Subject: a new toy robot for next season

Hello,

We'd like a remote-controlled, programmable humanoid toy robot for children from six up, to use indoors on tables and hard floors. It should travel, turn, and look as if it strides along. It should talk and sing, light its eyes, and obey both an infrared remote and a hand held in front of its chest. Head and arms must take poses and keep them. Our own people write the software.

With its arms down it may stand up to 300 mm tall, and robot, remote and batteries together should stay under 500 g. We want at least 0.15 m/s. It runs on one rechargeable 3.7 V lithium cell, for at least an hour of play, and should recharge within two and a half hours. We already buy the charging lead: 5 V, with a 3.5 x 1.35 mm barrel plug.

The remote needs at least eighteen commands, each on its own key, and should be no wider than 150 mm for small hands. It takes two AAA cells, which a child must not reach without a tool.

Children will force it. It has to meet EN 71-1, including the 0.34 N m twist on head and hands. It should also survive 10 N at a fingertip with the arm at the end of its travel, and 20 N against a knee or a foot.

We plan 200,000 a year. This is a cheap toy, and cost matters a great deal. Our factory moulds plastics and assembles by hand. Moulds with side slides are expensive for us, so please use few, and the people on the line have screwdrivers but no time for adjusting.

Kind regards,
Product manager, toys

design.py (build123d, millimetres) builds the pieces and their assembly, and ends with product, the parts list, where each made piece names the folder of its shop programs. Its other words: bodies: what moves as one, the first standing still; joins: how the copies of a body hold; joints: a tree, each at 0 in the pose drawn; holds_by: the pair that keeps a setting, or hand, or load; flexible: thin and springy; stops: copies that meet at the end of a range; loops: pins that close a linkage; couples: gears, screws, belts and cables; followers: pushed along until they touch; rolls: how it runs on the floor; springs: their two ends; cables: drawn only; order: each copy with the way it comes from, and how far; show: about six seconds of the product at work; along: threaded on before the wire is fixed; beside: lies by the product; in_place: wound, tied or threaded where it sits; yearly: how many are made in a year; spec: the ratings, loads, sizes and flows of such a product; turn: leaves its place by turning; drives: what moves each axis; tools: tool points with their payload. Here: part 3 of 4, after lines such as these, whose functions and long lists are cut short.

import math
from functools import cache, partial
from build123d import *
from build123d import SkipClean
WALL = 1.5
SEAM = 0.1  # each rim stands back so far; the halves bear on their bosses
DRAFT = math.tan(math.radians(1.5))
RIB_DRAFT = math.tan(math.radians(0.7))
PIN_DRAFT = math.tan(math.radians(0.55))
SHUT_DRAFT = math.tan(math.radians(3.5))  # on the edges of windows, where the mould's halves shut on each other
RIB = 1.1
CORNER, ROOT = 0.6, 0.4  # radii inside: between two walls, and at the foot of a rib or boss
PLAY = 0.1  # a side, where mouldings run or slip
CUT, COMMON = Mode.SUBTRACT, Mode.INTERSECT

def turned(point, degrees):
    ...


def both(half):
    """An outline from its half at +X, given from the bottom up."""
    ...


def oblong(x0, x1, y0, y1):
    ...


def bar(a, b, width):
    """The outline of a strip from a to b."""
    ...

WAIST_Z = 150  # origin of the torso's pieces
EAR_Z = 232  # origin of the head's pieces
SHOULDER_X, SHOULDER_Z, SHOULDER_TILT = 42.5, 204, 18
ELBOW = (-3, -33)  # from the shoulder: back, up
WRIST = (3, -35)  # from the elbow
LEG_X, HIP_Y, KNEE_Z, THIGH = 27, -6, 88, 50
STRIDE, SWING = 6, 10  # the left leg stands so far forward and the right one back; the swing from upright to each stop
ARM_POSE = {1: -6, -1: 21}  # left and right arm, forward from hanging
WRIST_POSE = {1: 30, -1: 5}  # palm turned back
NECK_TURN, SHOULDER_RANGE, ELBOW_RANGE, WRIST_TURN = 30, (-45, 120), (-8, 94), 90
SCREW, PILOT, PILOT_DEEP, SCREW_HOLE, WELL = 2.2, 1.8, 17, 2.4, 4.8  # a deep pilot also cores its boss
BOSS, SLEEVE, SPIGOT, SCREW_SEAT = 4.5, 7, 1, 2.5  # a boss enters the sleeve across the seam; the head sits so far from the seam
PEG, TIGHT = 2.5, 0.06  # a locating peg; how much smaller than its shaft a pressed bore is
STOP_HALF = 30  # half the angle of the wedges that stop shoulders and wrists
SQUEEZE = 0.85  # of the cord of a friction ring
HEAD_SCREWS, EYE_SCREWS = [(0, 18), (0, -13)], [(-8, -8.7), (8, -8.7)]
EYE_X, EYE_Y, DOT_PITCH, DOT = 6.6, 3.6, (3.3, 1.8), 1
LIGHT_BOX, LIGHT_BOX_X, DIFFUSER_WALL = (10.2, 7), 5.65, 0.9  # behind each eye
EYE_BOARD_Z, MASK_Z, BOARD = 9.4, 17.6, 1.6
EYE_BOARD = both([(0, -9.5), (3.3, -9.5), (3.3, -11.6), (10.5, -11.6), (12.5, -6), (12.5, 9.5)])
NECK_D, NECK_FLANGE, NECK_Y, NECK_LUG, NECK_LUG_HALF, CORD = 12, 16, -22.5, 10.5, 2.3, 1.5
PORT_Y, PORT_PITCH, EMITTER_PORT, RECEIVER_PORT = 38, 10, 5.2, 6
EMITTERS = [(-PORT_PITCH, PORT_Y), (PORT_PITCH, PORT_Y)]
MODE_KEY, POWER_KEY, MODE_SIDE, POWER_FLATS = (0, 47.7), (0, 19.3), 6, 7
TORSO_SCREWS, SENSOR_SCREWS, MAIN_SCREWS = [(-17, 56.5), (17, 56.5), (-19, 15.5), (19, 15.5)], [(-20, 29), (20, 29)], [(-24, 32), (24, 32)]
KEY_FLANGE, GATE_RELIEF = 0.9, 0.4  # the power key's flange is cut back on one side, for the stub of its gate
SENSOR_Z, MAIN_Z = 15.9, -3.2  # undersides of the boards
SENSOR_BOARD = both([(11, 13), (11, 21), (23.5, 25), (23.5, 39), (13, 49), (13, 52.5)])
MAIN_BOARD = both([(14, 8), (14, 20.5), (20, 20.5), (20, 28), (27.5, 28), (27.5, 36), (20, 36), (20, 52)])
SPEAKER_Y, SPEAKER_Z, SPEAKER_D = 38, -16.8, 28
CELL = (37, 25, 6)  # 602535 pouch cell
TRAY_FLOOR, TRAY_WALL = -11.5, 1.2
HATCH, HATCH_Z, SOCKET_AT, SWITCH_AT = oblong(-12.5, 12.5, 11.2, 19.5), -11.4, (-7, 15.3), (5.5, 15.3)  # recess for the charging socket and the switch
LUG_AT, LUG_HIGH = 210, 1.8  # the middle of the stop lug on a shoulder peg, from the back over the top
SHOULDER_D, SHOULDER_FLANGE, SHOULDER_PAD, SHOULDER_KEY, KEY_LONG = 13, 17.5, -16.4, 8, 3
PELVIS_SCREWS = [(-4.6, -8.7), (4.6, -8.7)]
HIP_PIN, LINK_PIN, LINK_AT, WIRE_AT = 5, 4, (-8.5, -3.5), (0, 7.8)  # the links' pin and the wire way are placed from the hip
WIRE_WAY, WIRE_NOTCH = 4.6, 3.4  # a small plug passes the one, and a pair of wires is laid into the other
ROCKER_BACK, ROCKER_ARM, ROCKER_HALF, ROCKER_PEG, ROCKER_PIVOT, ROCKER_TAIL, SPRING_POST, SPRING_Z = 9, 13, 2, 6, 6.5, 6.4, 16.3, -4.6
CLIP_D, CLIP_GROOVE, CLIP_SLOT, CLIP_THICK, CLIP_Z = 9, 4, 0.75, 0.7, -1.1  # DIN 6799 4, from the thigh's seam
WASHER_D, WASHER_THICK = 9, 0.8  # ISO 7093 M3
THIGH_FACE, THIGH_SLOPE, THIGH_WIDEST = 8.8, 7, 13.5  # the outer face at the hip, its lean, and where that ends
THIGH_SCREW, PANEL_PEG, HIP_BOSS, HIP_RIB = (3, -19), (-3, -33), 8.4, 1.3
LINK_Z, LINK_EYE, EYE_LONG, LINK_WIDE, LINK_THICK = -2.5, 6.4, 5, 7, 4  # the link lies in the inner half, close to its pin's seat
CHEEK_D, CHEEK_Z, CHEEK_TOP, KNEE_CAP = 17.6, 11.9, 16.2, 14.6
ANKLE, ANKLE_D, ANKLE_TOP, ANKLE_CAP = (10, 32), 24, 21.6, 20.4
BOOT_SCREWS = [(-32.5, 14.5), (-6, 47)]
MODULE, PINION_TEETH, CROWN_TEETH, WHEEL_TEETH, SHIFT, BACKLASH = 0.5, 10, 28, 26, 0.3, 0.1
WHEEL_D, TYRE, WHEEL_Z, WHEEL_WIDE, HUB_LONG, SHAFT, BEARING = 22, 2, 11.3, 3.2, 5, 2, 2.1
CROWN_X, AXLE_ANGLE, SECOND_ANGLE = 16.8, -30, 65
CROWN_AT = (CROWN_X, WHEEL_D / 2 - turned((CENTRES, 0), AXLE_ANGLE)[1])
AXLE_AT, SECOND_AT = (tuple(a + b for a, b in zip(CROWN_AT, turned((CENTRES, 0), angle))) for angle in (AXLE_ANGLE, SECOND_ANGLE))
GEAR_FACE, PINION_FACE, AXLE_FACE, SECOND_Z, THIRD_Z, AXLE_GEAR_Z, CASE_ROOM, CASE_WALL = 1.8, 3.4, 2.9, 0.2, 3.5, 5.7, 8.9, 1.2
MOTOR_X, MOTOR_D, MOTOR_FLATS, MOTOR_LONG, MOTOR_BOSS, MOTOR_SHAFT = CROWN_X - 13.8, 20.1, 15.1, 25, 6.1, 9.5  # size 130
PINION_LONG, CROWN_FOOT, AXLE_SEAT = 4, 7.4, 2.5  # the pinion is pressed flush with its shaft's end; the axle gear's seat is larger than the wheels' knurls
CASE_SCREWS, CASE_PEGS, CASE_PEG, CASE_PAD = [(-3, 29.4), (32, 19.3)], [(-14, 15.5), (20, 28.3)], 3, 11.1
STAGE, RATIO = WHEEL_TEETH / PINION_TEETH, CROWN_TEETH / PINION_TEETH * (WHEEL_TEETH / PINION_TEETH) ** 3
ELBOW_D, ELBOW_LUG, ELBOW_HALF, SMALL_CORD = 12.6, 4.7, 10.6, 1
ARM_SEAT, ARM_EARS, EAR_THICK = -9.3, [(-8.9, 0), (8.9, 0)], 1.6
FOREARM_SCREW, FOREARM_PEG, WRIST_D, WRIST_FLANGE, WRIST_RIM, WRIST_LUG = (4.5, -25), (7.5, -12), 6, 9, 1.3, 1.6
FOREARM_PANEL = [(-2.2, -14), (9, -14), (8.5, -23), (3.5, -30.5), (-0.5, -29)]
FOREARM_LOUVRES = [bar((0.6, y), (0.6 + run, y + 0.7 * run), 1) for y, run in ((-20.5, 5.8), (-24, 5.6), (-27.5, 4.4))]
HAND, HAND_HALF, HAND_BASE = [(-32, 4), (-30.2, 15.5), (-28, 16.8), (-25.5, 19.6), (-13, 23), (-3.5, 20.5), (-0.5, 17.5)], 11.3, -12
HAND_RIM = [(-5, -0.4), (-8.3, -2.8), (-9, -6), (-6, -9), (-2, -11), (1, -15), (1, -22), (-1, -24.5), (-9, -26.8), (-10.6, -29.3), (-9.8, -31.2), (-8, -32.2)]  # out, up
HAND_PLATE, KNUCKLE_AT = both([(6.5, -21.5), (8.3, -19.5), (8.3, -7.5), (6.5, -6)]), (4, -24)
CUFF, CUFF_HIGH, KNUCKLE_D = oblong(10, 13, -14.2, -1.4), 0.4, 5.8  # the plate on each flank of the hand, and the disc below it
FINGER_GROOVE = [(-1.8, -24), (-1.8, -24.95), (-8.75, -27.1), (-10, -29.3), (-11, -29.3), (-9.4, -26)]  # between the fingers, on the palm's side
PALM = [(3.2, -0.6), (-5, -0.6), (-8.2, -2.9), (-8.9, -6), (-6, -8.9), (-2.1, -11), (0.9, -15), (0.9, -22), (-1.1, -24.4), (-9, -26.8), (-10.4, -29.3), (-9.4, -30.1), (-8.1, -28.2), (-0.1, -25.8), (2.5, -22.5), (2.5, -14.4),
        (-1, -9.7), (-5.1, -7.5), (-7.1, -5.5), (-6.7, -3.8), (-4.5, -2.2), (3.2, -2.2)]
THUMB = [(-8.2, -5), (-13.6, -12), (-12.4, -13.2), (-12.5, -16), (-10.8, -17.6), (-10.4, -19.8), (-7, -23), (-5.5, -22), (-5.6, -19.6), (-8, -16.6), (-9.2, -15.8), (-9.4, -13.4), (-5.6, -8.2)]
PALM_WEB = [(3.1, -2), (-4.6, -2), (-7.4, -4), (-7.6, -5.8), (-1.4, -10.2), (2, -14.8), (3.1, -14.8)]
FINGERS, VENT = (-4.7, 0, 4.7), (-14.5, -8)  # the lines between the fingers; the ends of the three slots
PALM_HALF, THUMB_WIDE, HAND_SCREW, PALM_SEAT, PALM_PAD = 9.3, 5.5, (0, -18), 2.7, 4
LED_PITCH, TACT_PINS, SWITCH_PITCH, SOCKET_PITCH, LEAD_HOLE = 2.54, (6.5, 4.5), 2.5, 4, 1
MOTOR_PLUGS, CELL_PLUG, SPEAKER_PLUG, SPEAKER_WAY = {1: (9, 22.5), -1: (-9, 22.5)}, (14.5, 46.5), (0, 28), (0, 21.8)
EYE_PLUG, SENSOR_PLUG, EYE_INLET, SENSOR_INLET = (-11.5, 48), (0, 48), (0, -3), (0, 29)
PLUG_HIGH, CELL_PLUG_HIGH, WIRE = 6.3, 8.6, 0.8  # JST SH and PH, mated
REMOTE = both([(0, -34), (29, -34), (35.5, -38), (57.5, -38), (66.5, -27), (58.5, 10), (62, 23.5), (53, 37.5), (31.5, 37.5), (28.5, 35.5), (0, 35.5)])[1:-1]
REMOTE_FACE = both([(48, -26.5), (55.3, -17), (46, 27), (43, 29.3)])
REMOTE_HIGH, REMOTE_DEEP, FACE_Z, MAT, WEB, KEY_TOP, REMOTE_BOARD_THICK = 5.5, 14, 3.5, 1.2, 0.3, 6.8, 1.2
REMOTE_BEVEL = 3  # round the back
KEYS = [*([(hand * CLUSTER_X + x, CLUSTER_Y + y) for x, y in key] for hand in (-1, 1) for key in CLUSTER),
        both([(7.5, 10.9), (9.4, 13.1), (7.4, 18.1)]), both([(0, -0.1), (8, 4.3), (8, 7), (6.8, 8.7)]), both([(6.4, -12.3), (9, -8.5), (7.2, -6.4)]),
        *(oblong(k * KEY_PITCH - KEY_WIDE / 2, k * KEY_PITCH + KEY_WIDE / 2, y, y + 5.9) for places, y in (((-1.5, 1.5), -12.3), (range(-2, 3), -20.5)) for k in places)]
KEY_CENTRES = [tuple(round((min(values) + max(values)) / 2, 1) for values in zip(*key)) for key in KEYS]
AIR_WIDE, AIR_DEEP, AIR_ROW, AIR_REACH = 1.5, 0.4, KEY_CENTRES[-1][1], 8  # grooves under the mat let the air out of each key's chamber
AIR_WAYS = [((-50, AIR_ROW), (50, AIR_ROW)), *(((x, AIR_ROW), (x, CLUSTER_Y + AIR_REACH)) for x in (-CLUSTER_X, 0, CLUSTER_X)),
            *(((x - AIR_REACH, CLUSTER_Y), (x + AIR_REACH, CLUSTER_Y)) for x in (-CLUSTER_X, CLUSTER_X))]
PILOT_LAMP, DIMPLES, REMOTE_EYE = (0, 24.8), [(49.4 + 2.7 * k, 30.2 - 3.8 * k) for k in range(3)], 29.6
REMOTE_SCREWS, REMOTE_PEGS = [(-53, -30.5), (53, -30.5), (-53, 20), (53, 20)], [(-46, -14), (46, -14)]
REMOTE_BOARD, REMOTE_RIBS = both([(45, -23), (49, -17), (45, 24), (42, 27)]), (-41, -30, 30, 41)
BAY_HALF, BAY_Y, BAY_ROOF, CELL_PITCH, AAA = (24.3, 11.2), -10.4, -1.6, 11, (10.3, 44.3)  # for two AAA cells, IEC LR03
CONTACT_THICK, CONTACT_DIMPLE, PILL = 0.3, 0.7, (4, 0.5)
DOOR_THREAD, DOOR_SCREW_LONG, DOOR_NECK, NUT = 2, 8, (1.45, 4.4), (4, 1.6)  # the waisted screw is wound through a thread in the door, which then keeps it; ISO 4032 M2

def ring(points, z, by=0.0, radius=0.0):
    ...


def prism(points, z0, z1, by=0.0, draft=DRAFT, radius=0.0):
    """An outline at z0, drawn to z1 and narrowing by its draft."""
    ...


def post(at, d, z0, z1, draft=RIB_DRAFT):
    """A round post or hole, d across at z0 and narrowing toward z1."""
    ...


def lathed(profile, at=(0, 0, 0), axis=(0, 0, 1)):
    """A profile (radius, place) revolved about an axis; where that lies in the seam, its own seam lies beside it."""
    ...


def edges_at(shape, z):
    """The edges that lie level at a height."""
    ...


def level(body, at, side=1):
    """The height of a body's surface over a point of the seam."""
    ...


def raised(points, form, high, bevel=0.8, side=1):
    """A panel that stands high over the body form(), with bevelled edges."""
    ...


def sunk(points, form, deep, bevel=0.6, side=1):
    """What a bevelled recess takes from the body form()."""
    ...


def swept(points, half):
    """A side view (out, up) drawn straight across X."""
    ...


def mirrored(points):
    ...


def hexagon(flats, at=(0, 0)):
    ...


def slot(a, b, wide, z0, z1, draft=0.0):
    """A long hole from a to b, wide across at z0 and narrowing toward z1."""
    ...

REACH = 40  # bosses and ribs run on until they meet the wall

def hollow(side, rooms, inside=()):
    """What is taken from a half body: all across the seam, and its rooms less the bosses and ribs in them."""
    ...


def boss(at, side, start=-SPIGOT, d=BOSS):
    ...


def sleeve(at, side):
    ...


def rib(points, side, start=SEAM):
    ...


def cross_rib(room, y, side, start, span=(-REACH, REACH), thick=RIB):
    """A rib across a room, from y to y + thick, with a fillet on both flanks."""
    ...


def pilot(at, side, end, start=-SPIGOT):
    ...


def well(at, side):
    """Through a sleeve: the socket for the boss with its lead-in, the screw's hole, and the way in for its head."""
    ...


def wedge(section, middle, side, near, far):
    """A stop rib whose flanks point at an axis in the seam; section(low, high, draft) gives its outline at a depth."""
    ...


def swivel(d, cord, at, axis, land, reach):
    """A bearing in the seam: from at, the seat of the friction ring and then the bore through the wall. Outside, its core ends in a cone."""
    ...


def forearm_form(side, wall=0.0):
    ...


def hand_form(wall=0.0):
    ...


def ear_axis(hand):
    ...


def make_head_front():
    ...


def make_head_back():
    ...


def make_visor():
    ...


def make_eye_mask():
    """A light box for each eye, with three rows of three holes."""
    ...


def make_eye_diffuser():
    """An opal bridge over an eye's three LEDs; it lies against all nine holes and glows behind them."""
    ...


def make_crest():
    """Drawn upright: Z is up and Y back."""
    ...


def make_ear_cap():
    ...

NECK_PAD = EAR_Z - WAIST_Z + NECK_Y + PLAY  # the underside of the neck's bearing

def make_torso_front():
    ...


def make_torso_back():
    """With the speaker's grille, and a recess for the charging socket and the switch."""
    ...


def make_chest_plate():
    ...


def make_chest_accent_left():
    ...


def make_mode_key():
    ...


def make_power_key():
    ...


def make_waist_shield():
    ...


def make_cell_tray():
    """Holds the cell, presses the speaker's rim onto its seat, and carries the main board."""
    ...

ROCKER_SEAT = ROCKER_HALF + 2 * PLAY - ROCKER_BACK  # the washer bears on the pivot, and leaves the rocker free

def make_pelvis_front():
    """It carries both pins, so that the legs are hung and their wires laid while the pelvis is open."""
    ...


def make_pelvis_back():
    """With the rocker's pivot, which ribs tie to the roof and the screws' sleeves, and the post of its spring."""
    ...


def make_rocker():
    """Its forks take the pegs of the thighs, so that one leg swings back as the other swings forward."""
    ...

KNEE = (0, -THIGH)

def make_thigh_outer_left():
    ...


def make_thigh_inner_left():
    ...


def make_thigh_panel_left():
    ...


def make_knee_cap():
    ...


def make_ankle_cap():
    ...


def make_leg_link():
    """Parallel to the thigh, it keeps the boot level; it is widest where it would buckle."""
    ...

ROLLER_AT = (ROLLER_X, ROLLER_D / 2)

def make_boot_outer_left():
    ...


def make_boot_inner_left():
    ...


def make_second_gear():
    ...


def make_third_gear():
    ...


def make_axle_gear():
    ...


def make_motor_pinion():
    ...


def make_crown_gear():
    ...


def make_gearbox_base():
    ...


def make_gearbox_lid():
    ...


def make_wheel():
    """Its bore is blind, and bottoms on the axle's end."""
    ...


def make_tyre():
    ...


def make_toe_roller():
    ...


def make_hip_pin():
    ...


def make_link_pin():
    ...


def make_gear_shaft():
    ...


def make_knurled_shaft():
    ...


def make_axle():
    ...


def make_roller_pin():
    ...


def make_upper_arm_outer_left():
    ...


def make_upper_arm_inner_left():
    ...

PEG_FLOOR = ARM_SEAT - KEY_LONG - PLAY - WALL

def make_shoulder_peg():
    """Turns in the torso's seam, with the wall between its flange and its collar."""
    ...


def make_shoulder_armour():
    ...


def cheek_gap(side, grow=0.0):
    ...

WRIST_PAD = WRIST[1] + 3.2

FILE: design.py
def wrist_notch():
    return swivel(WRIST_D, SMALL_CORD, (WRIST[0], WRIST_PAD, 0), (0, -1, 0), SMALL_CORD + 0.2, 4)


def forearm_half(side, inside, holes):
    with BuildPart() as arm:
        add(forearm_form(side))
        if side > 0:
            add(raised(FOREARM_PANEL, partial(forearm_form, 1), 0.5, 1.2))
            add([sunk(louvre, lambda deep=0.0: forearm_form(1, deep - 0.5), 0.35) for louvre in FOREARM_LOUVRES], mode=CUT)
        add(cheek_gap(side), mode=CUT)
        add(post((0, 0), ELBOW_D, -side * 1.5, side * (ELBOW_LUG - 0.05)))
        pad = rib(oblong(-3.5, 9.5, WRIST_PAD - 2, WRIST_PAD - 0.1), side)  # the wrist's bearing
        add(hollow(side, [forearm_form(side, WALL) - cheek_gap(side, WALL)], [pad, *inside]), mode=CUT)
        seat = SLEEVE / 2 + SMALL_CORD * SQUEEZE  # of the elbow's friction ring
        add(lathed([(0, -1), (seat, -1), (seat, 0.65), (SLEEVE / 2 + 0.15, 0.65), (SLEEVE / 2 + 0.15, 6), (0, 6)], axis=(0, 0, side)), mode=CUT)
        add([wrist_notch(), *holes], mode=CUT)
    return arm.part


@cache
def make_forearm_outer_left():
    return forearm_half(1, [boss(FOREARM_SCREW, 1), boss(FOREARM_PEG, 1, SEAM)], [pilot(FOREARM_SCREW, 1, 9), post(FOREARM_PEG, PEG + 2 * PLAY, -1, 10, PIN_DRAFT)])


@cache
def make_forearm_inner_left():
    foot = WRIST_PAD + WRIST_RIM + 3 * PLAY
    stop = wedge(lambda low, high, draft: oblong(WRIST[0] + low, WRIST[0] + high, foot - draft, foot + WRIST_LUG + 0.3 + draft), 0, -1, 1, 10)  # for the wrist's lug
    web = cross_rib(forearm_form(-1, WALL), FOREARM_PEG[1] - RIB / 2, -1, 0.3, (FOREARM_PEG[0], REACH))  # ties the peg to the wall
    return forearm_half(-1, [stop, web, sleeve(FOREARM_SCREW, -1), boss(FOREARM_PEG, -1, -1.9, PEG)], [well(FOREARM_SCREW, -1)])


def hand_front():
    """All that lies on the palm's side of the hand's rim."""
    return swept([(-30, 20), (HAND_RIM[0][0], 20), *HAND_RIM, (HAND_RIM[-1][0], -50), (-30, -50)], 35)


def wrist_gap():
    return prism(oblong(-PALM_HALF - PLAY, PALM_HALF + PLAY, -3.2, 1), PALM[0][0] + PLAY, -14, draft=-SHUT_DRAFT)


@cache
def make_hand_back():
    with BuildPart() as hand:
        add(hand_form())
        add(raised(HAND_PLATE, hand_form, 0.8))
        z, y = KNUCKLE_AT
        add([hand_form(-CUFF_HIGH) & prism(cuff, HAND_BASE - 1, 13, draft=0.01) for cuff in (CUFF, mirrored(CUFF))])
        r = KNUCKLE_D / 2
        add([lathed([(0, -1.1), (r, -1.1), (r - 0.3, 0.1), (0.9, 0.1), (0.5, 0.5), (0, 0.5)], (s * HAND_HALF, y, z), (s, 0, 0)) for s in (1, -1)])
        crease = level(hand_form(), (8, y))
        add(swept([(crease - 0.3, y), (crease + 1.7, y + 1.6), (crease + 1.3, y - 1.6)], HAND_HALF + 1), mode=CUT)  # the line of the knuckles
        add([sunk(oblong(x - 0.4, x + 0.4, -29.3, y - 1.8), hand_form, 0.35) for x in FINGERS], mode=CUT)
        add([hand_form(WALL) - post(HAND_SCREW, BOSS, PALM_PAD, 15, -RIB_DRAFT)], mode=CUT)
        add([slot((x, VENT[0]), (x, VENT[1]), 1.2, 5, 15) for x in FINGERS], mode=CUT)
        add([hand_front(), wrist_gap(), pilot(HAND_SCREW, 1, 9.7, PALM_PAD)], mode=CUT)
    return hand.part


def palm_hole(reach):
    r = WELL / 2 - PLAY
    return lathed([(0, -PALM_PAD), (SCREW_HOLE / 2, -PALM_PAD), (SCREW_HOLE / 2, -PALM_SEAT), (r, -PALM_SEAT), (r + RIB_DRAFT * (reach + PALM_SEAT), reach), (0, reach)], (0, HAND_SCREW[1], 0), (-1, 0, 0))


@cache
def make_palm_left():
    """Drawn from its side: X is out, Z forward."""
    with BuildPart() as palm:
        add([prism(PALM, 0, side * PALM_HALF, draft=0.009) for side in (1, -1)])
        add([prism(oblong(2, PALM_PAD, HAND_SCREW[1] - 3.4, HAND_SCREW[1] + 3.4), 0, side * 3.5, draft=0.009) for side in (1, -1)])  # behind the screw
        add(prism(THUMB, PALM_HALF - THUMB_WIDE - 0.2, PALM_HALF - 0.2, draft=0.03))
        r, flange = WRIST_D / 2, WRIST_PAD - WRIST[1] + PLAY
        add(lathed([(0, -1), (r, -1), (r, flange), (WRIST_FLANGE / 2, flange), (WRIST_FLANGE / 2, flange + WRIST_RIM), (0, flange + WRIST_RIM)], axis=(0, 1, 0)))  # the wrist's peg
        half, tip = 180 - STOP_HALF - WRIST_TURN, WRIST_FLANGE / 2 - 0.1
        with BuildSketch(Plane.XZ.offset(-flange - WRIST_RIM + 0.1)):  # its stop lug
            Polygon(turned((1, 0), -half), *(turned((tip, 0), half * k / 2) for k in range(-2, 3)), turned((1, 0), half), align=None)
        extrude(amount=-WRIST_LUG - 0.1)
        add([prism(PALM_WEB, 0, side * WALL / 2, draft=0) for side in (1, -1)])  # leads a pull on the hand to the peg
        add([palm_hole(0), *(prism(FINGER_GROOVE, z - 0.5, z + 0.5, draft=0) for z in FINGERS)], mode=CUT)
    return palm.part


# ---------------------------------------------------------------- the right side's pieces
def other_hand(make, about=Plane.XY):
    with BuildPart() as piece:
        add(make().mirror(about))
    return piece.part


def make_chest_accent_right():
    return other_hand(make_chest_accent_left, Plane.YZ)


def make_thigh_outer_right():
    return other_hand(make_thigh_outer_left)


def make_thigh_inner_right():
    return other_hand(make_thigh_inner_left)


def make_thigh_panel_right():
    return other_hand(make_thigh_panel_left)


def make_boot_outer_right():
    return other_hand(make_boot_outer_left)


def make_boot_inner_right():
    return other_hand(make_boot_inner_left)


def make_upper_arm_outer_right():
    return other_hand(make_upper_arm_outer_left)


def make_upper_arm_inner_right():
    return other_hand(make_upper_arm_inner_left)


def make_forearm_outer_right():
    return other_hand(make_forearm_outer_left)


def make_forearm_inner_right():
    return other_hand(make_forearm_inner_left)


def make_palm_right():
    return other_hand(make_palm_left)


# ---------------------------------------------------------------- remote
FLANGE_Z = REMOTE_HIGH - WALL
REMOTE_BOARD_Z = FACE_Z - MAT - REMOTE_BOARD_THICK
DOOR_Z, DOOR_CUP, AAA_Z = WALL - REMOTE_DEEP, 1.5, BAY_ROOF - AAA[0] / 2 - 0.2
DOOR_SCREW, DOOR_SEAT = (0, BAY_Y + BAY_HALF[1] + 4.9), DOOR_Z + DOOR_CUP - 1
NUT_Z, PILL_Z, AAA_TIP = DOOR_SEAT + DOOR_NECK[1] + 0.3, FACE_Z - WEB - PILL[1], BAY_HALF[0] - CONTACT_THICK - CONTACT_DIMPLE
PLUS_CONTACTS, MINUS_CONTACTS = ([(pole * row * BAY_HALF[0], BAY_Y + row * CELL_PITCH / 2) for row in (1, -1)] for pole in (1, -1))
CONTACTS = PLUS_CONTACTS + MINUS_CONTACTS


@cache
def remote_form(side, wall=0.0):
    """With a bevel all round."""
    high, bevel = (REMOTE_HIGH, 1.4) if side > 0 else (REMOTE_DEEP, REMOTE_BEVEL)
    steps = [(-1, DRAFT - wall), (high - bevel - 0.4 * wall, -DRAFT * (high - bevel) - wall), (high - wall, -DRAFT * (high - bevel) - bevel - 0.4 * wall)]
    return Solid.make_loft([ring(REMOTE, side * z, by, 2.5) for z, by in steps], ruled=True)


def remote_eye():
    return Solid.make_cylinder(2.55, 8, Plane((0, 31, 0), x_dir=(0.8, 0, 0.6), z_dir=(0, 1, 0)))


def face_window():
    return prism(REMOTE_FACE, FLANGE_Z - 1, REMOTE_HIGH + 1, by=PLAY - 0.05, draft=-0.06, radius=3)


@cache
def make_remote_front():
    with BuildPart() as shell:
        add(remote_form(1))
        add(hollow(1, [remote_form(1, WALL)], [boss(at, 1) for at in REMOTE_SCREWS]), mode=CUT)
        add([face_window(), remote_eye(), *(pilot(at, 1, REMOTE_HIGH - 0.9) for at in REMOTE_SCREWS)], mode=CUT)
        add([post(at, 1.8, REMOTE_HIGH - 0.5, REMOTE_HIGH + 0.5, -0.6) for at in DIMPLES + mirrored(DIMPLES)], mode=CUT)
    return shell.part


def cell_bay(grow=0.0):
    (x, y), z = BAY_HALF, BAY_ROOF + grow
    return prism(oblong(-x, x, BAY_Y - y, BAY_Y + y), z, -REMOTE_DEEP - 1, by=grow, draft=-RIB_DRAFT)


def door_outline(short=0.0):
    x, y = BAY_HALF
    return [(a, BAY_Y + b) for a, b in both([(x + 1.5, -y - 1.5), (x + 1.5, y + 1.5), (5.5, y + 1.5), (4, y + 9 - short)])]


def door_seat(grow=0.0):
    return prism(door_outline(), DOOR_Z + grow, -REMOTE_DEEP - 1, by=PLAY + grow, draft=-DRAFT, radius=1)


def door_hooks(play=0.0):
    y = BAY_Y - BAY_HALF[1]
    return [oblong(x - 3 - play, x + 3 + play, y - 3.2 - play, y + 0.2) for x in (-12, 12)]


def bay_slots():
    """The door's hooks lie in these with play, and the contacts' tails pass the bay's roof."""
    tails = [oblong(x, x - math.copysign(1.1, x), y - 1.2, y + 1.2) for x, y in CONTACTS]
    return [*(prism(hook, DOOR_Z - PLAY, DOOR_Z + 2.6, draft=-DRAFT) for hook in door_hooks(0.2)), *(prism(tail, BAY_ROOF - 0.5, 1, draft=0) for tail in tails)]


@cache
def make_remote_back():
    """With the bay for the cells, and ribs under the board."""
    with BuildPart() as shell:
        add(remote_form(-1))
        inside = [*(sleeve(at, -1) for at in REMOTE_SCREWS), cell_bay(1.2), door_seat(1.2), boss(DOOR_SCREW, -1, -DOOR_Z - DOOR_CUP - 1.2, SLEEVE + 2.6),
                  boss(DOOR_SCREW, -1, 5.2, SLEEVE), rib(oblong(-1.5, 1.5, BAY_Y + BAY_HALF[1] + 0.6, DOOR_SCREW[1]), -1, 5.4)]
        room = remote_form(-1, WALL)
        add(hollow(-1, [room.fillet(WALL, edges_at(room, DOOR_Z) + edges_at(room, REMOTE_BEVEL + 0.4 * WALL - REMOTE_DEEP))], inside), mode=CUT)
        add([prism(oblong(x - RIB / 2, x + RIB / 2, -22, 23), REMOTE_BOARD_Z, DOOR_Z - 0.5, draft=-0.009, radius=ROOT) for x in REMOTE_RIBS])
        add([post((x, y), 3, REMOTE_BOARD_Z, DOOR_Z - 0.5 if y > 0 else BAY_ROOF + 0.5, -0.009) for x in (-8, 8) for y in (-16, -3, 13)])
        fillet(edges_at(shell, DOOR_Z).filter_by(lambda edge: abs(edge.center().X) < REMOTE_RIBS[-1] + RIB and -27 < edge.center().Y < 25), CORNER)
        bay = cell_bay()
        add([bay.fillet(CORNER, edges_at(bay, BAY_ROOF).sort_by(SortBy.LENGTH)[-2:]), door_seat(), *bay_slots(), remote_eye(), *(well(at, -1) for at in REMOTE_SCREWS)], mode=CUT)
        add([post(DOOR_SCREW, SCREW_HOLE, DOOR_Z, NUT_Z + 0.5, 0), prism(hexagon(NUT[0] - TIGHT, DOOR_SCREW), NUT_Z, NUT_Z + NUT[1], draft=0)], mode=CUT)  # the nut is pressed in from inside
        add(prism(hexagon(NUT[0] - TIGHT, DOOR_SCREW), NUT_Z + NUT[1], NUT_Z + NUT[1] + 1, draft=-0.3), mode=CUT)
        add(post(DOOR_SCREW, SLEEVE + 2 * PLAY, DOOR_Z + DOOR_CUP, -REMOTE_DEEP, -RIB_DRAFT), mode=CUT)
    return shell.part


def key_holes():
    return [prism(key, FACE_Z - 1, FLANGE_Z + 3, by=0.2, draft=0, radius=0.7) for key in KEYS]


@cache
def make_remote_panel():
    with BuildPart() as panel:
        add(prism(REMOTE_FACE, FLANGE_Z - 0.3, FACE_Z + WALL, radius=2.9))
        add(prism(REMOTE_FACE, FLANGE_Z - 1, FLANGE_Z, by=1.6, radius=4))  # flange
        add(prism(REMOTE_FACE, 0, FACE_Z, by=-0.8, radius=2.5), mode=CUT)
        add([post(at, PEG, FACE_Z + 0.5, REMOTE_BOARD_Z - 0.5) for at in REMOTE_PEGS])
        add([*key_holes(), post(PILOT_LAMP, 1.2, 0, REMOTE_HIGH, 0)], mode=CUT)
    return panel.part


@cache
def make_key_mat():
    """Each key stands on a thin web, and is moulded onto a carbon pill that hangs over the board."""
    floor = FACE_Z - MAT
    with BuildPart() as mat:
        add(prism(REMOTE_BOARD, floor, FACE_Z, radius=2))
        add([prism(key, FACE_Z - 0.2, KEY_TOP, radius=0.5) for key in KEYS])
        add([prism(key, floor - 1, FACE_Z - WEB, by=0.8, radius=1.2) for key in KEYS], mode=CUT)
        add([prism(bar(*ends, AIR_WIDE), floor - 1, floor + AIR_DEEP) for ends in AIR_WAYS], mode=CUT)
        add([*(post(at, PEG + PLAY, 0, 5, 0) for at in REMOTE_PEGS), post(PILOT_LAMP, 2.8, 0, 5, 0)], mode=CUT)
    return mat.part


@cache
def make_cell_door():
    """Its ear ends short of the seat, for a fingernail and the stub of its gate."""
    with BuildPart() as door:
        add(prism(door_outline(GATE_RELIEF), DOOR_Z, -REMOTE_DEEP, radius=1))
        add([prism(hook, DOOR_Z, DOOR_Z + 1.1, radius=0.4) for hook in door_hooks()])
        add(post(DOOR_SCREW, SLEEVE, DOOR_Z - 0.5, DOOR_Z + DOOR_CUP))
        add([post(DOOR_SCREW, DOOR_THREAD, -8, -REMOTE_DEEP - 1, 0), post(DOOR_SCREW, WELL - 0.2, DOOR_SEAT, -REMOTE_DEEP - 1, -DRAFT)], mode=CUT)
    return door.part


# ---------------------------------------------------------------- circuit boards, bare
def in_row(at, pitch, count=2):
    return [(at[0] + pitch * (k - (count - 1) / 2), at[1]) for k in range(count)]


def bare_board(outline, thick, holes):
    with BuildPart() as board:
        with BuildSketch():
            Polygon(*outline, align=None)
            for d, places in holes:
                with Locations(*places):
                    Circle(d / 2, mode=CUT)
        extrude(amount=thick)
    return board.part


RECEIVER_AT, REMOTE_LEADS = (0, PORT_Y - 2.5), (0, 21.5)
TAILS = [(x - math.copysign(0.15, x), y) for x, y in CONTACTS]


@cache
def make_main_board():
    return bare_board(MAIN_BOARD, BOARD, [(SCREW_HOLE, MAIN_SCREWS), (WIRE_WAY, [SPEAKER_WAY]), (LEAD_HOLE, in_row(SWITCH_AT, SWITCH_PITCH, 3)), (1.5, in_row(SOCKET_AT, SOCKET_PITCH))])


@cache
def make_sensor_board():
    keys = [p for x, y in (MODE_KEY, POWER_KEY) for up in (1, -1) for p in in_row((x, y + up * TACT_PINS[1] / 2), TACT_PINS[0])]
    return bare_board(SENSOR_BOARD, BOARD, [(SCREW_HOLE, SENSOR_SCREWS), (LEAD_HOLE, [*keys, *in_row(RECEIVER_AT, LED_PITCH, 3), *(p for at in EMITTERS for p in in_row(at, LED_PITCH))])])


@cache
def make_eye_board():
    return bare_board(EYE_BOARD, BOARD, [(SCREW_HOLE, EYE_SCREWS)])


@cache
def make_remote_board():
    return bare_board(REMOTE_BOARD, REMOTE_BOARD_THICK, [(PEG + PLAY, REMOTE_PEGS), (1.5, TAILS), (LEAD_HOLE, in_row(REMOTE_LEADS, LED_PITCH))])


# ---------------------------------------------------------------- bought parts
UP, DOWN = (Align.CENTER, Align.CENTER, Align.MIN), (Align.CENTER, Align.CENTER, Align.MAX)
SPRING_D, SPRING_WIRE, SPRING_POST_D = 3, 0.3, 2
ROCKER_TILT = -math.degrees(math.asin(ROCKER_BACK * math.sin(math.radians(STRIDE)) / ROCKER_ARM))
SPRING_ENDS = turned((0, ROCKER_TAIL), ROCKER_TILT), (0, SPRING_POST)
SPRING_LONG = math.dist(*SPRING_ENDS) - SPRING_POST_D


def revolved(*profile):
    with BuildPart() as part:
        with BuildSketch(Plane.XZ):
            Polygon(*profile, align=None)
        revolve(axis=Axis.Z)
    return part.part


def make_centring_spring():
    """Takes up the rocker's play, and helps to centre the legs when the robot is lifted."""
    r = SPRING_D / 2
    return revolved((r - SPRING_WIRE, 0), (r, 0), (r, SPRING_LONG), (r - SPRING_WIRE, SPRING_LONG))


def tapping_screw(long):
    """ST2.2, pan head with a cross recess."""
    with BuildPart() as screw:
        add(revolved((0, -long), (0.2, -long), (SCREW / 2, 1.76 - long), (SCREW / 2, 0), (2.1, 0), (2.1, 1.06), (1.4, 1.83), (0, 1.83)))
        with Locations((0, 0, 1.83)):
            Box(2.2, 0.5, 2, mode=CUT)
            Box(0.5, 2.2, 2, mode=CUT)
    return screw.part


def make_screw():
    return tapping_screw(6.5)


def make_long_screw():
    return tapping_screw(8)


def make_door_screw():
    r, (neck, waist) = DOOR_THREAD / 2, DOOR_NECK
    with BuildPart() as screw:
        add(revolved((0, -DOOR_SCREW_LONG), (r - 0.25, -DOOR_SCREW_LONG), (r, 0.25 - DOOR_SCREW_LONG), (r, -waist), (neck / 2, -waist), (neck / 2, 0), (2, 0), (2, 0.9), (1.3, 1.6), (0, 1.6)))
        with Locations((0, 0, 1.6)):
            Box(2.1, 0.5, 1.8, mode=CUT)
            Box(0.5, 2.1, 1.8, mode=CUT)
    return screw.part


def make_door_nut():
    with BuildPart() as nut:
        with BuildSketch():
            RegularPolygon(NUT[0] / 2, 6, major_radius=False)
            Circle(DOOR_THREAD / 2, mode=CUT)
        extrude(amount=NUT[1])
    return nut.part


def make_washer():
    return revolved(*oblong(1.6, WASHER_D / 2, 0, WASHER_THICK))


def make_clip():
    with BuildPart() as clip:
        with BuildSketch():
            Circle(CLIP_D / 2)
            Circle(CLIP_GROOVE / 2, mode=CUT)
            Polygon((0, 1.67), (0, -1.67), (1.6, -1.67), (4.7, -2.4), (4.7, 2.4), (1.6, 1.67), align=None, mode=CUT)
        extrude(amount=CLIP_THICK)
    return clip.part


def o_ring(bore, cord):
    with BuildPart() as ring_:
        Torus((bore + cord) / 2, cord / 2)
    return ring_.part


def make_neck_ring():
    return o_ring(NECK_D, CORD)


def make_shoulder_ring():
    return o_ring(SHOULDER_D, CORD)


def make_elbow_ring():
    return o_ring(SLEEVE, SMALL_CORD)


def make_wrist_ring():
    return o_ring(WRIST_D, SMALL_CORD)


MOTOR_TAB = 6.6


def make_motor():
    with BuildPart() as motor:
        for top, less, long in ((0, 0, MOTOR_LONG - 5), (5 - MOTOR_LONG, 1, 5)):
            with BuildSketch(Plane.XY.offset(top)):
                Circle((MOTOR_D - less) / 2)
                Rectangle(MOTOR_D + 1, MOTOR_FLATS - less, mode=COMMON)
            extrude(amount=-long)
        fillet(motor.faces().sort_by(Axis.Z)[-1].edges(), 0.9)
        Cylinder(MOTOR_BOSS / 2, 1.6, align=UP)
        Cylinder(SHAFT / 2 + 0.02, 5.2, mode=CUT)
        with Locations((0, 0, -MOTOR_LONG)):
            Cylinder(MOTOR_BOSS / 2, 1.5, align=DOWN)
            with Locations((-MOTOR_TAB, 0), (MOTOR_TAB, 0)):
                Box(0.4, 2, 3, align=DOWN)
    return motor.part


def make_motor_shaft():
    return revolved((0, -2.5), (SHAFT / 2, -2.5), (SHAFT / 2, MOTOR_SHAFT - 0.2), (SHAFT / 2 - 0.2, MOTOR_SHAFT), (0, MOTOR_SHAFT))


SPEAKER_TAB = (1.35, -8.9, -3.9)


def make_speaker():
    r = SPEAKER_D / 2
    with BuildPart() as speaker:
        add(revolved((0, -5), (6.75, -5), (6.75, -3.1), (11.4, -3.1), (11.7, -1.1), (r, -1.1), (r, 0), (r - 2, 0), (r - 2, -0.35), (9.2, -0.35), (4.9, -1.75), (2.4, -0.85), (0, -0.55)))
        with Locations((0, SPEAKER_TAB[1], -3)):
            Box(5.1, 3.6, -3 - SPEAKER_TAB[2], align=DOWN)
    return speaker.part


def make_cell():
    """With its protection board under tape at +X."""
    long, wide, thick = CELL
    with BuildPart() as cell:
        with Locations((-2, 0)):
            Box(long - 4, wide, thick, align=UP)
        fillet(cell.edges().filter_by(Axis.X), 1.8)
        with Locations((long / 2 - 2, 0, thick / 2)):
            Box(4, wide - 1.5, 4.8)
    return cell.part


def make_cell_pad():
    with BuildPart() as pad:
        Box(24, 12, 1.5, align=DOWN)
    return pad.part


def make_tact_switch():
    with BuildPart() as switch:
        Box(6, 6, 3.5, align=UP)
        with Locations((0, 0, 3.5)):
            Cylinder(1.85, 2.6, mode=CUT)
        with Locations((0, 0, 1.3)), GridLocations(*TACT_PINS, 2, 2):
            Box(0.55, 0.7, 4.8, align=DOWN)
    return switch.part


def make_tact_button():
    return revolved((0, 2.7), (1.75, 2.7), (1.75, 4.85), (1.6, 5), (0, 5))


def make_slide_switch():
    with BuildPart() as switch:
        Box(11.6, 4, 5, align=UP)
        with Locations((0, 0, 5)):
            Box(5.2, 2.2, 2, mode=CUT)
        with Locations(*in_row((0, 0), SWITCH_PITCH, 3)):
            Box(0.6, 0.4, 3.2, align=DOWN)
    return switch.part


def make_switch_lever():
    with BuildPart() as lever:
        with Locations((-SWITCH_PITCH / 2, 0, 4.05)):
            Box(2.5, 2, 7.95, align=UP)
    return lever.part


def make_charging_socket():
    """Upright, for a 3.5 x 1.35 barrel plug."""
    with BuildPart() as socket:
        Box(7, 6.4, 6.2, align=UP)
        Cylinder(3.1, 8.6, align=UP)
        add(revolved((0.65, 0.6), (1.95, 0.6), (1.95, 8.6), (0, 8.6), (0, 7.6), (0.65, 7.3)), mode=CUT)
        with Locations(*in_row((0, 0), SOCKET_PITCH)):
            Box(0.3, 1.2, 3, align=DOWN)
    return socket.part


def led_body(z):
    """5 mm, its flange at z."""
    with BuildPart() as led:
        with Locations((0, 0, z)):
            Cylinder(2.9, 1, align=UP)
            Cylinder(2.5, 6.1, align=UP)
        with Locations((0, 0, z + 6.1)):
            Sphere(2.5)
    return led.part

def make_emitter():
    with BuildPart() as led:
        add(led_body(3.6))
        with Locations(*((x, y, -3) for x, y in in_row((0, 0), LED_PITCH))):
            Box(0.5, 0.5, 6.7, align=UP)
    return led.part


def make_remote_emitter():
    """Along Z, with its legs bent toward -Y."""
    reach = REMOTE_EYE - REMOTE_LEADS[1]
    with BuildPart() as led:
        add(led_body(0))
        with Locations(*((x, y, -reach) for x, y in in_row((0, 0), LED_PITCH))):
            Box(0.5, 0.5, reach + 0.1, align=UP)
            with Locations((0, -1, 0)):
                Box(0.5, 2.5, 0.5)
    return led.part


def make_receiver():
    with BuildPart() as receiver:
        with Locations((0, -1, 5.4)):
            Box(6, 7, 3.4, align=UP)
        with Locations((0, 0, 8.8)):
            Cylinder(2.4, 1.2, align=UP)
        with Locations((0, 0, 10)):
            Sphere(2.4)
        with Locations(*((x, y, -3) for x, y in in_row((0, RECEIVER_AT[1] - PORT_Y), LED_PITCH, 3))):
            Box(0.5, 0.5, 8.5, align=UP)
    return receiver.part


def connector(long, wide, high):
    """A keyed header with its plug in it."""
    with BuildPart() as plug:
        Box(long, wide, 0.7 * high, align=UP)
        Box(long - 1, wide - 0.9, high, align=UP)
    return plug.part


def make_small_plug():
    return connector(4, 2.9, PLUG_HIGH)


def make_eye_plug():
    """Three ways, the middle one empty, so that no lead of a motor or the speaker fits the eyes' 3.3 V."""
    return connector(5, 2.9, PLUG_HIGH)


def make_wide_plug():
    return connector(9, 2.9, PLUG_HIGH)


def make_cell_plug():
    return connector(7.95, 5, CELL_PLUG_HIGH)


def make_aaa_cell():
    r, long = AAA[0] / 2, AAA[1]
    return revolved((0, 0), (r - 0.4, 0), (r, 0.5), (r, long - 1.7), (r - 0.4, long - 1.2), (1.85, long - 1.2), (1.85, long), (0, long))


def contact_plate(boss_profile):
    """A plate with a solder tail, and on it what touches the cell."""
    with BuildPart() as contact:
        with Locations((CONTACT_THICK / 2, 0, BAY_ROOF)):
            Box(CONTACT_THICK, 7, BAY_ROOF - AAA_Z + 3.6, align=DOWN)
            Box(CONTACT_THICK, 1.3, REMOTE_BOARD_Z + REMOTE_BOARD_THICK - 0.1 - BAY_ROOF, align=UP)
        add(lathed(boss_profile, (CONTACT_THICK, 0, AAA_Z), (1, 0, 0)))
    return contact.part


def make_cell_contact():
    return contact_plate([(0, 0), (2, 0), (1.3, CONTACT_DIMPLE), (0, CONTACT_DIMPLE)])


def make_cell_spring():
    """It is 7 long when free and 3 when fitted, and presses on the shortest cell with 3 N."""
    long = BAY_HALF[0] - CONTACT_THICK + AAA_TIP - AAA[1] + 0.3
    return contact_plate([(2.8, 0), (3.3, 0), (2, long), (1.5, long)])


def make_carbon_pill():
    with BuildPart() as pill:
        Cylinder(PILL[0] / 2, PILL[1], align=UP)
    return pill.part


# ---------------------------------------------------------------- where everything stands; 1 is the robot's left, at +x
HANDS = {1: "left", -1: "right"}
FRONT, SIDE, OVER = Location(Plane.XZ), Location(Plane.YZ), Rot(0, 180, 0)
SETTLED = Pos(0, 0, THIGH * (math.cos(math.radians(STRIDE)) - 1))  # in its stride it stands a little lower
ON_HEAD, ON_TORSO = (SETTLED * Pos(0, 0, z) * FRONT for z in (EAR_Z, WAIST_Z))
ON_PELVIS = SETTLED * Pos(0, HIP_Y, KNEE_Z + THIGH) * FRONT
ON_ROCKER = ON_PELVIS * Pos(0, 0, -ROCKER_BACK) * Rot(0, 0, ROCKER_TILT)
ON_MAIN, ON_SENSOR, ON_EYES = ON_TORSO * Pos(0, 0, MAIN_Z), ON_TORSO * Pos(0, 0, SENSOR_Z), ON_HEAD * Pos(0, 0, EYE_BOARD_Z)
ON_REMOTE = Pos(-135, -45, REMOTE_DEEP) * Rot(0, 0, -8)
OUT = {1: Location(), -1: OVER}  # turns a piece that both sides share
ON_HIP = {h: SETTLED * Pos(h * LEG_X, HIP_Y, KNEE_Z + THIGH) * SIDE for h in HANDS}
ON_THIGH = {h: ON_HIP[h] * Rot(0, 0, -h * STRIDE) for h in HANDS}
ON_LINK = {h: ON_HIP[h] * Pos(*LINK_AT, h * LINK_Z) * Rot(0, 0, -h * STRIDE) for h in HANDS}
ON_BOOT = {h: ON_THIGH[h] * Pos(*KNEE) * Rot(0, 0, h * STRIDE) * Pos(0, -KNEE_Z) for h in HANDS}
ON_MOTOR = {h: ON_BOOT[h] * Location(Plane((MOTOR_X, CROWN_AT[1], 0), x_dir=(0, 1, 0), z_dir=(1, 0, 0))) for h in HANDS}
ON_ARM = {h: SETTLED * Pos(h * SHOULDER_X, 0, SHOULDER_Z) * Rot(0, -h * SHOULDER_TILT, 0) * SIDE * Rot(0, 0, -ARM_POSE[h]) for h in HANDS}
ON_FOREARM = {h: ON_ARM[h] * Pos(*ELBOW) for h in HANDS}
ON_HAND = {h: ON_FOREARM[h] * Pos(*WRIST) * Rot(0, h * WRIST_POSE[h], 0) * OUT[h] for h in HANDS}
ON_EAR = {h: ON_HEAD * Location(Plane((0, 0, 0), x_dir=(0, 0, 1), z_dir=ear_axis(h))) for h in HANDS}
ON_WHEELS = [ON_BOOT[h] * Pos(*AXLE_AT) * OUT[s] * Pos(0, 0, WHEEL_Z) for h in HANDS for s in (1, -1)]
ON_KEYS = [ON_SENSOR * Pos(*at, BOARD) for at in (MODE_KEY, POWER_KEY)]
ON_SWITCH = ON_MAIN * Pos(*SWITCH_AT) * OVER
SMALL_PLUGS = [ON_MAIN * Pos(*at, BOARD) for at in (*MOTOR_PLUGS.values(), SPEAKER_PLUG)]
EYE_PLUGS = [ON_MAIN * Pos(*EYE_PLUG, BOARD), ON_EYES * Pos(*EYE_INLET) * OVER]
WIDE_PLUGS = [ON_MAIN * Pos(*SENSOR_PLUG, BOARD), ON_SENSOR * Pos(*SENSOR_INLET) * OVER]
ON_CELL_PLUG = ON_MAIN * Pos(*CELL_PLUG, BOARD)
ON_SPEAKER = ON_TORSO * Pos(0, SPEAKER_Y, SPEAKER_Z) * OVER
SPRING_WAY = (Vector(SPRING_ENDS[1]) - Vector(SPRING_ENDS[0])).normalized()
ON_SPRING = ON_PELVIS * Location(Plane(Vector(*SPRING_ENDS[0], SPRING_Z) + SPRING_WAY * SPRING_POST_D / 2, z_dir=SPRING_WAY))


def meshing(pinion_turn, toward):
    """How a wheel stands when the pinion that drives it is turned so."""
    return toward + 180 + 180 / WHEEL_TEETH - (pinion_turn - toward) / STAGE


SECOND_TURN = meshing(0, SECOND_ANGLE)
THIRD_TURN = meshing(SECOND_TURN, SECOND_ANGLE + 180)
AXLE_TURN = meshing(THIRD_TURN, AXLE_ANGLE)


def seats(frame, places, z, head):
    """Screws with their heads at z, facing head * Z."""
    return [frame * Pos(*at, z) * OUT[head] for at in places]


SCREWS = {"head": seats(ON_HEAD, HEAD_SCREWS, -SCREW_SEAT, -1), "torso": seats(ON_TORSO, TORSO_SCREWS, -SCREW_SEAT, -1),
          "pelvis": seats(ON_PELVIS, PELVIS_SCREWS, -SCREW_SEAT, -1), "rocker": seats(ON_PELVIS, [(0, 0)], ROCKER_SEAT + WASHER_THICK, 1),
          "remote": seats(ON_REMOTE, REMOTE_SCREWS, -SCREW_SEAT, -1)}
LONG_SCREWS = {"sensor board": seats(ON_SENSOR, SENSOR_SCREWS, 0, -1), "main board": seats(ON_MAIN, MAIN_SCREWS, BOARD, 1), "eyes": seats(ON_EYES, EYE_SCREWS, 0, -1)}
for h, hand in HANDS.items():
    SCREWS |= {f"{hand} gearbox": seats(ON_BOOT[h], CASE_SCREWS, 2, 1), f"{hand} boot": seats(ON_BOOT[h], [*BOOT_SCREWS, ANKLE], -h * SCREW_SEAT, -h),
               f"{hand} thigh": seats(ON_THIGH[h], [THIGH_SCREW], h * SCREW_SEAT, h), f"{hand} knee": seats(ON_THIGH[h], [KNEE], -h * SCREW_SEAT, -h), f"{hand} panel": seats(ON_THIGH[h], [(0, 0)], h * (THIGH_FACE + 1.4), h),
               f"{hand} elbow": seats(ON_ARM[h], [ELBOW], -h * SCREW_SEAT, -h), f"{hand} forearm": seats(ON_FOREARM[h], [FOREARM_SCREW], -h * SCREW_SEAT, -h), f"{hand} hand": seats(ON_HAND[h], [HAND_SCREW], PALM_SEAT, -1)}
    LONG_SCREWS |= {f"{hand} armour": seats(ON_ARM[h], ARM_EARS, -h * EAR_THICK, -h), f"{hand} shoulder": seats(ON_ARM[h], [(0, 0)], h * PEG_FLOOR, -h)}

if __name__ == "__main__":
    screw, long_screw, small_plug, wide_plug, motor, motor_shaft = make_screw(), make_long_screw(), make_small_plug(), make_wide_plug(), make_motor(), make_motor_shaft()
    assembly = Compound(children=[
        ON_TORSO * make_torso_front(),  # Torso front-1
        ON_TORSO * make_torso_back(),  # Torso back-1
        ON_TORSO * make_chest_plate(),  # Chest plate-1
        ON_TORSO * make_chest_accent_left(),  # Chest accent left-1
        ON_TORSO * make_chest_accent_right(),  # Chest accent right-1
        ON_TORSO * Pos(*MODE_KEY) * make_mode_key(),  # Mode key-1
        ON_TORSO * Pos(*POWER_KEY) * make_power_key(),  # Power key-1
        ON_TORSO * make_waist_shield(),  # Waist shield-1
        ON_TORSO * make_cell_tray(),  # Cell tray-1
        ON_TORSO * Pos(0, SPEAKER_Y, TRAY_FLOOR + TRAY_WALL) * make_cell(),  # Lithium cell-1
        ON_MAIN * Pos(-2, SPEAKER_Y) * make_cell_pad(),  # Cell pad-1
        ON_SPEAKER * make_speaker(),  # Speaker-1
        ON_MAIN * make_main_board(),  # Main board-1
        ON_SWITCH * make_slide_switch(),  # Slide switch-1
        ON_SWITCH * make_switch_lever(),  # Switch lever-1
        ON_MAIN * Pos(*SOCKET_AT) * OVER * make_charging_socket(),  # Charging socket-1
        ON_CELL_PLUG * make_cell_plug(),  # Cell plug-1
        *[place * small_plug for place in SMALL_PLUGS],  # Small plug
        *[place * make_eye_plug() for place in EYE_PLUGS],  # Eye plug
        *[place * wide_plug for place in WIDE_PLUGS],  # Wide plug
        ON_SENSOR * make_sensor_board(),  # Sensor board-1
        *[ON_SENSOR * Pos(*at, BOARD) * make_emitter() for at in EMITTERS],  # Emitter
        ON_SENSOR * Pos(0, PORT_Y, BOARD) * make_receiver(),  # Receiver-1
        *[place * make_tact_switch() for place in ON_KEYS],  # Tact switch
        *[place * make_tact_button() for place in ON_KEYS],  # Tact button
        ON_TORSO * Pos(0, NECK_PAD + CORD / 2 + PLAY) * Rot(90, 0, 0) * make_neck_ring(),  # Neck ring-1
        ON_HEAD * make_head_front(),  # Head front-1
        ON_HEAD * make_head_back(),  # Head back-1
        ON_HEAD * make_visor(),  # Visor-1
        ON_HEAD * make_eye_mask(),  # Eye mask-1
        *[ON_EYES * Pos(h * LIGHT_BOX_X, EYE_Y, BOARD) * make_eye_diffuser() for h in HANDS],  # Eye diffuser
        ON_EYES * make_eye_board(),  # Eye board-1
        SETTLED * Pos(0, 0, EAR_Z) * make_crest(),  # Crest-1
        *[ON_EAR[h] * make_ear_cap() for h in HANDS],  # Ear cap
        *[ON_ARM[h] * Rot(0, 0, (1 - h) * (LUG_AT - 90)) * OUT[h] * make_shoulder_peg() for h in HANDS],  # Shoulder peg
        *[ON_ARM[h] * Pos(0, 0, h * (SHOULDER_PAD + CORD / 2 + PLAY)) * make_shoulder_ring() for h in HANDS],  # Shoulder ring
        *[ON_ARM[h] * OUT[h] * make_shoulder_armour() for h in HANDS],  # Shoulder armour
        ON_ARM[1] * make_upper_arm_outer_left(),  # Upper arm outer left-1
        ON_ARM[1] * make_upper_arm_inner_left(),  # Upper arm inner left-1
        ON_ARM[-1] * make_upper_arm_outer_right(),  # Upper arm outer right-1
        ON_ARM[-1] * make_upper_arm_inner_right(),  # Upper arm inner right-1
        *[ON_FOREARM[h] * make_elbow_ring() for h in HANDS],  # Elbow ring
        ON_FOREARM[1] * make_forearm_outer_left(),  # Forearm outer left-1
        ON_FOREARM[1] * make_forearm_inner_left(),  # Forearm inner left-1
        ON_FOREARM[-1] * make_forearm_outer_right(),  # Forearm outer right-1
        ON_FOREARM[-1] * make_forearm_inner_right(),  # Forearm inner right-1
        *[ON_FOREARM[h] * Pos(WRIST[0], WRIST_PAD - SMALL_CORD / 2 - PLAY) * Rot(90, 0, 0) * make_wrist_ring() for h in HANDS],  # Wrist ring
        *[ON_HAND[h] * make_hand_back() for h in HANDS],  # Hand back
        ON_HAND[1] * Rot(0, -90, 0) * make_palm_left(),  # Palm left-1
        ON_HAND[-1] * Rot(0, -90, 0) * make_palm_right(),  # Palm right-1
        ON_PELVIS * make_pelvis_front(),  # Pelvis front-1
        ON_PELVIS * make_pelvis_back(),  # Pelvis back-1
        ON_ROCKER * make_rocker(),  # Rocker-1
        ON_PELVIS * Pos(0, 0, ROCKER_SEAT) * make_washer(),  # Washer-1
        ON_SPRING * make_centring_spring(),  # Centring spring-1
        ON_PELVIS * Rot(0, 90, 0) * make_hip_pin(),  # Hip pin-1
        ON_PELVIS * Pos(0, LINK_AT[1], -LINK_AT[0]) * Rot(0, 90, 0) * make_link_pin(),  # Link pin-1
        *[ON_HIP[h] * Pos(0, 0, h * CLIP_Z - CLIP_THICK / 2) * Rot(0, 0, -90) * make_clip() for h in HANDS],  # Clip
        ON_THIGH[1] * make_thigh_outer_left(),  # Thigh outer left-1
        ON_THIGH[1] * make_thigh_inner_left(),  # Thigh inner left-1
        ON_THIGH[1] * make_thigh_panel_left(),  # Thigh panel left-1
        ON_THIGH[-1] * make_thigh_outer_right(),  # Thigh outer right-1
        ON_THIGH[-1] * make_thigh_inner_right(),  # Thigh inner right-1
        ON_THIGH[-1] * make_thigh_panel_right(),  # Thigh panel right-1
        *[ON_THIGH[h] * Pos(*KNEE, h * CHEEK_TOP) * OUT[h] * make_knee_cap() for h in HANDS],  # Knee cap
        *[ON_LINK[h] * make_leg_link() for h in HANDS],  # Leg link
        ON_BOOT[1] * make_boot_outer_left(),  # Boot outer left-1
        ON_BOOT[1] * make_boot_inner_left(),  # Boot inner left-1
        ON_BOOT[-1] * make_boot_outer_right(),  # Boot outer right-1
        ON_BOOT[-1] * make_boot_inner_right(),  # Boot inner right-1
        *[ON_BOOT[h] * Pos(*ANKLE, h * ANKLE_TOP) * OUT[h] * make_ankle_cap() for h in HANDS],  # Ankle cap
        *[ON_BOOT[h] * make_gearbox_base() for h in HANDS],  # Gearbox base
        *[ON_BOOT[h] * make_gearbox_lid() for h in HANDS],  # Gearbox lid
        *[ON_MOTOR[h] * motor for h in HANDS],  # Motor
        *[ON_MOTOR[h] * motor_shaft for h in HANDS],  # Motor shaft
        *[ON_MOTOR[h] * Pos(0, 0, MOTOR_SHAFT - PINION_LONG) * make_motor_pinion() for h in HANDS],  # Motor pinion
        *[ON_BOOT[h] * Pos(*CROWN_AT) * make_crown_gear() for h in HANDS],  # Crown gear
        *[ON_BOOT[h] * Pos(*SECOND_AT, SECOND_Z) * Rot(0, 0, SECOND_TURN) * make_second_gear() for h in HANDS],  # Second gear
        *[ON_BOOT[h] * Pos(*CROWN_AT, THIRD_Z) * Rot(0, 0, THIRD_TURN) * make_third_gear() for h in HANDS],  # Third gear
        *[ON_BOOT[h] * Pos(*AXLE_AT, AXLE_GEAR_Z) * Rot(0, 0, AXLE_TURN) * make_axle_gear() for h in HANDS],  # Axle gear
        *[ON_BOOT[h] * Pos(*CROWN_AT) * make_gear_shaft() for h in HANDS],  # Gear shaft
        *[ON_BOOT[h] * Pos(*SECOND_AT) * make_knurled_shaft() for h in HANDS],  # Knurled shaft
        *[ON_BOOT[h] * Pos(*AXLE_AT) * make_axle() for h in HANDS],  # Axle
        *[place * make_wheel() for place in ON_WHEELS],  # Wheel
        *[place * make_tyre() for place in ON_WHEELS],  # Tyre
        *[ON_BOOT[h] * Pos(*ROLLER_AT) * make_toe_roller() for h in HANDS],  # Toe roller
        *[ON_BOOT[h] * Pos(*ROLLER_AT) * make_roller_pin() for h in HANDS],  # Roller pin
        ON_REMOTE * make_remote_front(),  # Remote front-1
        ON_REMOTE * make_remote_back(),  # Remote back-1
        ON_REMOTE * make_remote_panel(),  # Remote panel-1
        ON_REMOTE * make_key_mat(),  # Key mat-1
        ON_REMOTE * Pos(0, 0, REMOTE_BOARD_Z) * make_remote_board(),  # Remote board-1
        ON_REMOTE * Pos(0, REMOTE_EYE) * Rot(-90, 0, 0) * make_remote_emitter(),  # Remote emitter-1
        *[ON_REMOTE * Pos(*at, PILL_Z) * make_carbon_pill() for at in KEY_CENTRES],  # Carbon pill
        *[ON_REMOTE * Pos(x, y) * Rot(0, 0, 180 * (x > 0)) * make_cell_contact() for x, y in PLUS_CONTACTS],  # Cell contact
        *[ON_REMOTE * Pos(x, y) * Rot(0, 0, 180 * (x > 0)) * make_cell_spring() for x, y in MINUS_CONTACTS],  # Cell spring
        *[ON_REMOTE * Pos(row * (AAA_TIP - AAA[1]), BAY_Y + row * CELL_PITCH / 2, AAA_Z) * Rot(0, row * 90, 0) * make_aaa_cell() for row in (1, -1)],  # AAA cell
        ON_REMOTE * make_cell_door(),  # Cell door-1
        ON_REMOTE * Pos(*DOOR_SCREW, DOOR_SEAT) * OVER * make_door_screw(),  # Door screw-1
        ON_REMOTE * Pos(*DOOR_SCREW, NUT_Z) * make_door_nut(),  # Door nut-1
        *[place * screw for places in SCREWS.values() for place in places],  # Screw
        *[place * long_screw for places in LONG_SCREWS.values() for place in places],  # Long screw
    ])


def spot(frame, *point):
    return [round(v, 3) for v in (frame * Pos(*point)).position]


def way(frame, *vector):
    return [round(v, 5) for v in ((frame * Pos(*vector)).position - frame.position).normalized()]


def screws(*uses):
    names = {}
    for kind, table in (("Screw", SCREWS), ("Long screw", LONG_SCREWS)):
        for number, use in enumerate((use for use, places in table.items() for _ in places), 1):
            names.setdefault(use, []).append(f"{kind}-{number}")
    return [name for use in uses for name in names[use]]


def copies(name, count):
    return [f"{name}-{k + 1}" for k in range(count)]


def put(names, frame=None, *vector, travel=30):
    step = {"put": [names] if isinstance(names, str) else names}
    return step | {"from": way(frame, *vector), "travel": travel} if frame else step


def hinge(name, on, moves, frame, at=(0, 0, 0), axis=(0, 0, -1), **more):
    return {"name": name, "type": "hinge", "on": on, "moves": moves, "at": spot(frame, *at), "axis": way(frame, *axis), **more}


def made(material, finish, *names):
    return {name: {"folder": name.lower().replace(" ", "_"), "material": material, "finish": finish} for name in names}


def handed(*names):
    return [f"{name} {hand}" for name in names for hand in HANDS.values()]


def lead(colour, *through, d=WIRE):
    """A wire through (body, frame, point and heading); without a heading it runs from the point before toward the point after."""
    points = [Vector(spot(frame, *at[:3])) for _, frame, at in through]
    heading = lambda k: (points[k] - points[k - 1]).normalized() + (points[k + 1] - points[k]).normalized()
    return {"d": d, "finish": f"{colour} plastic", "through": [[body, spot(frame, *at[:3]), way(frame, *at[3:]) if at[3:] else way(Location(), *heading(k))] for k, (body, frame, at) in enumerate(through)]}


def on(body, frame, *points):
    return [(body, frame, at) for at in points]
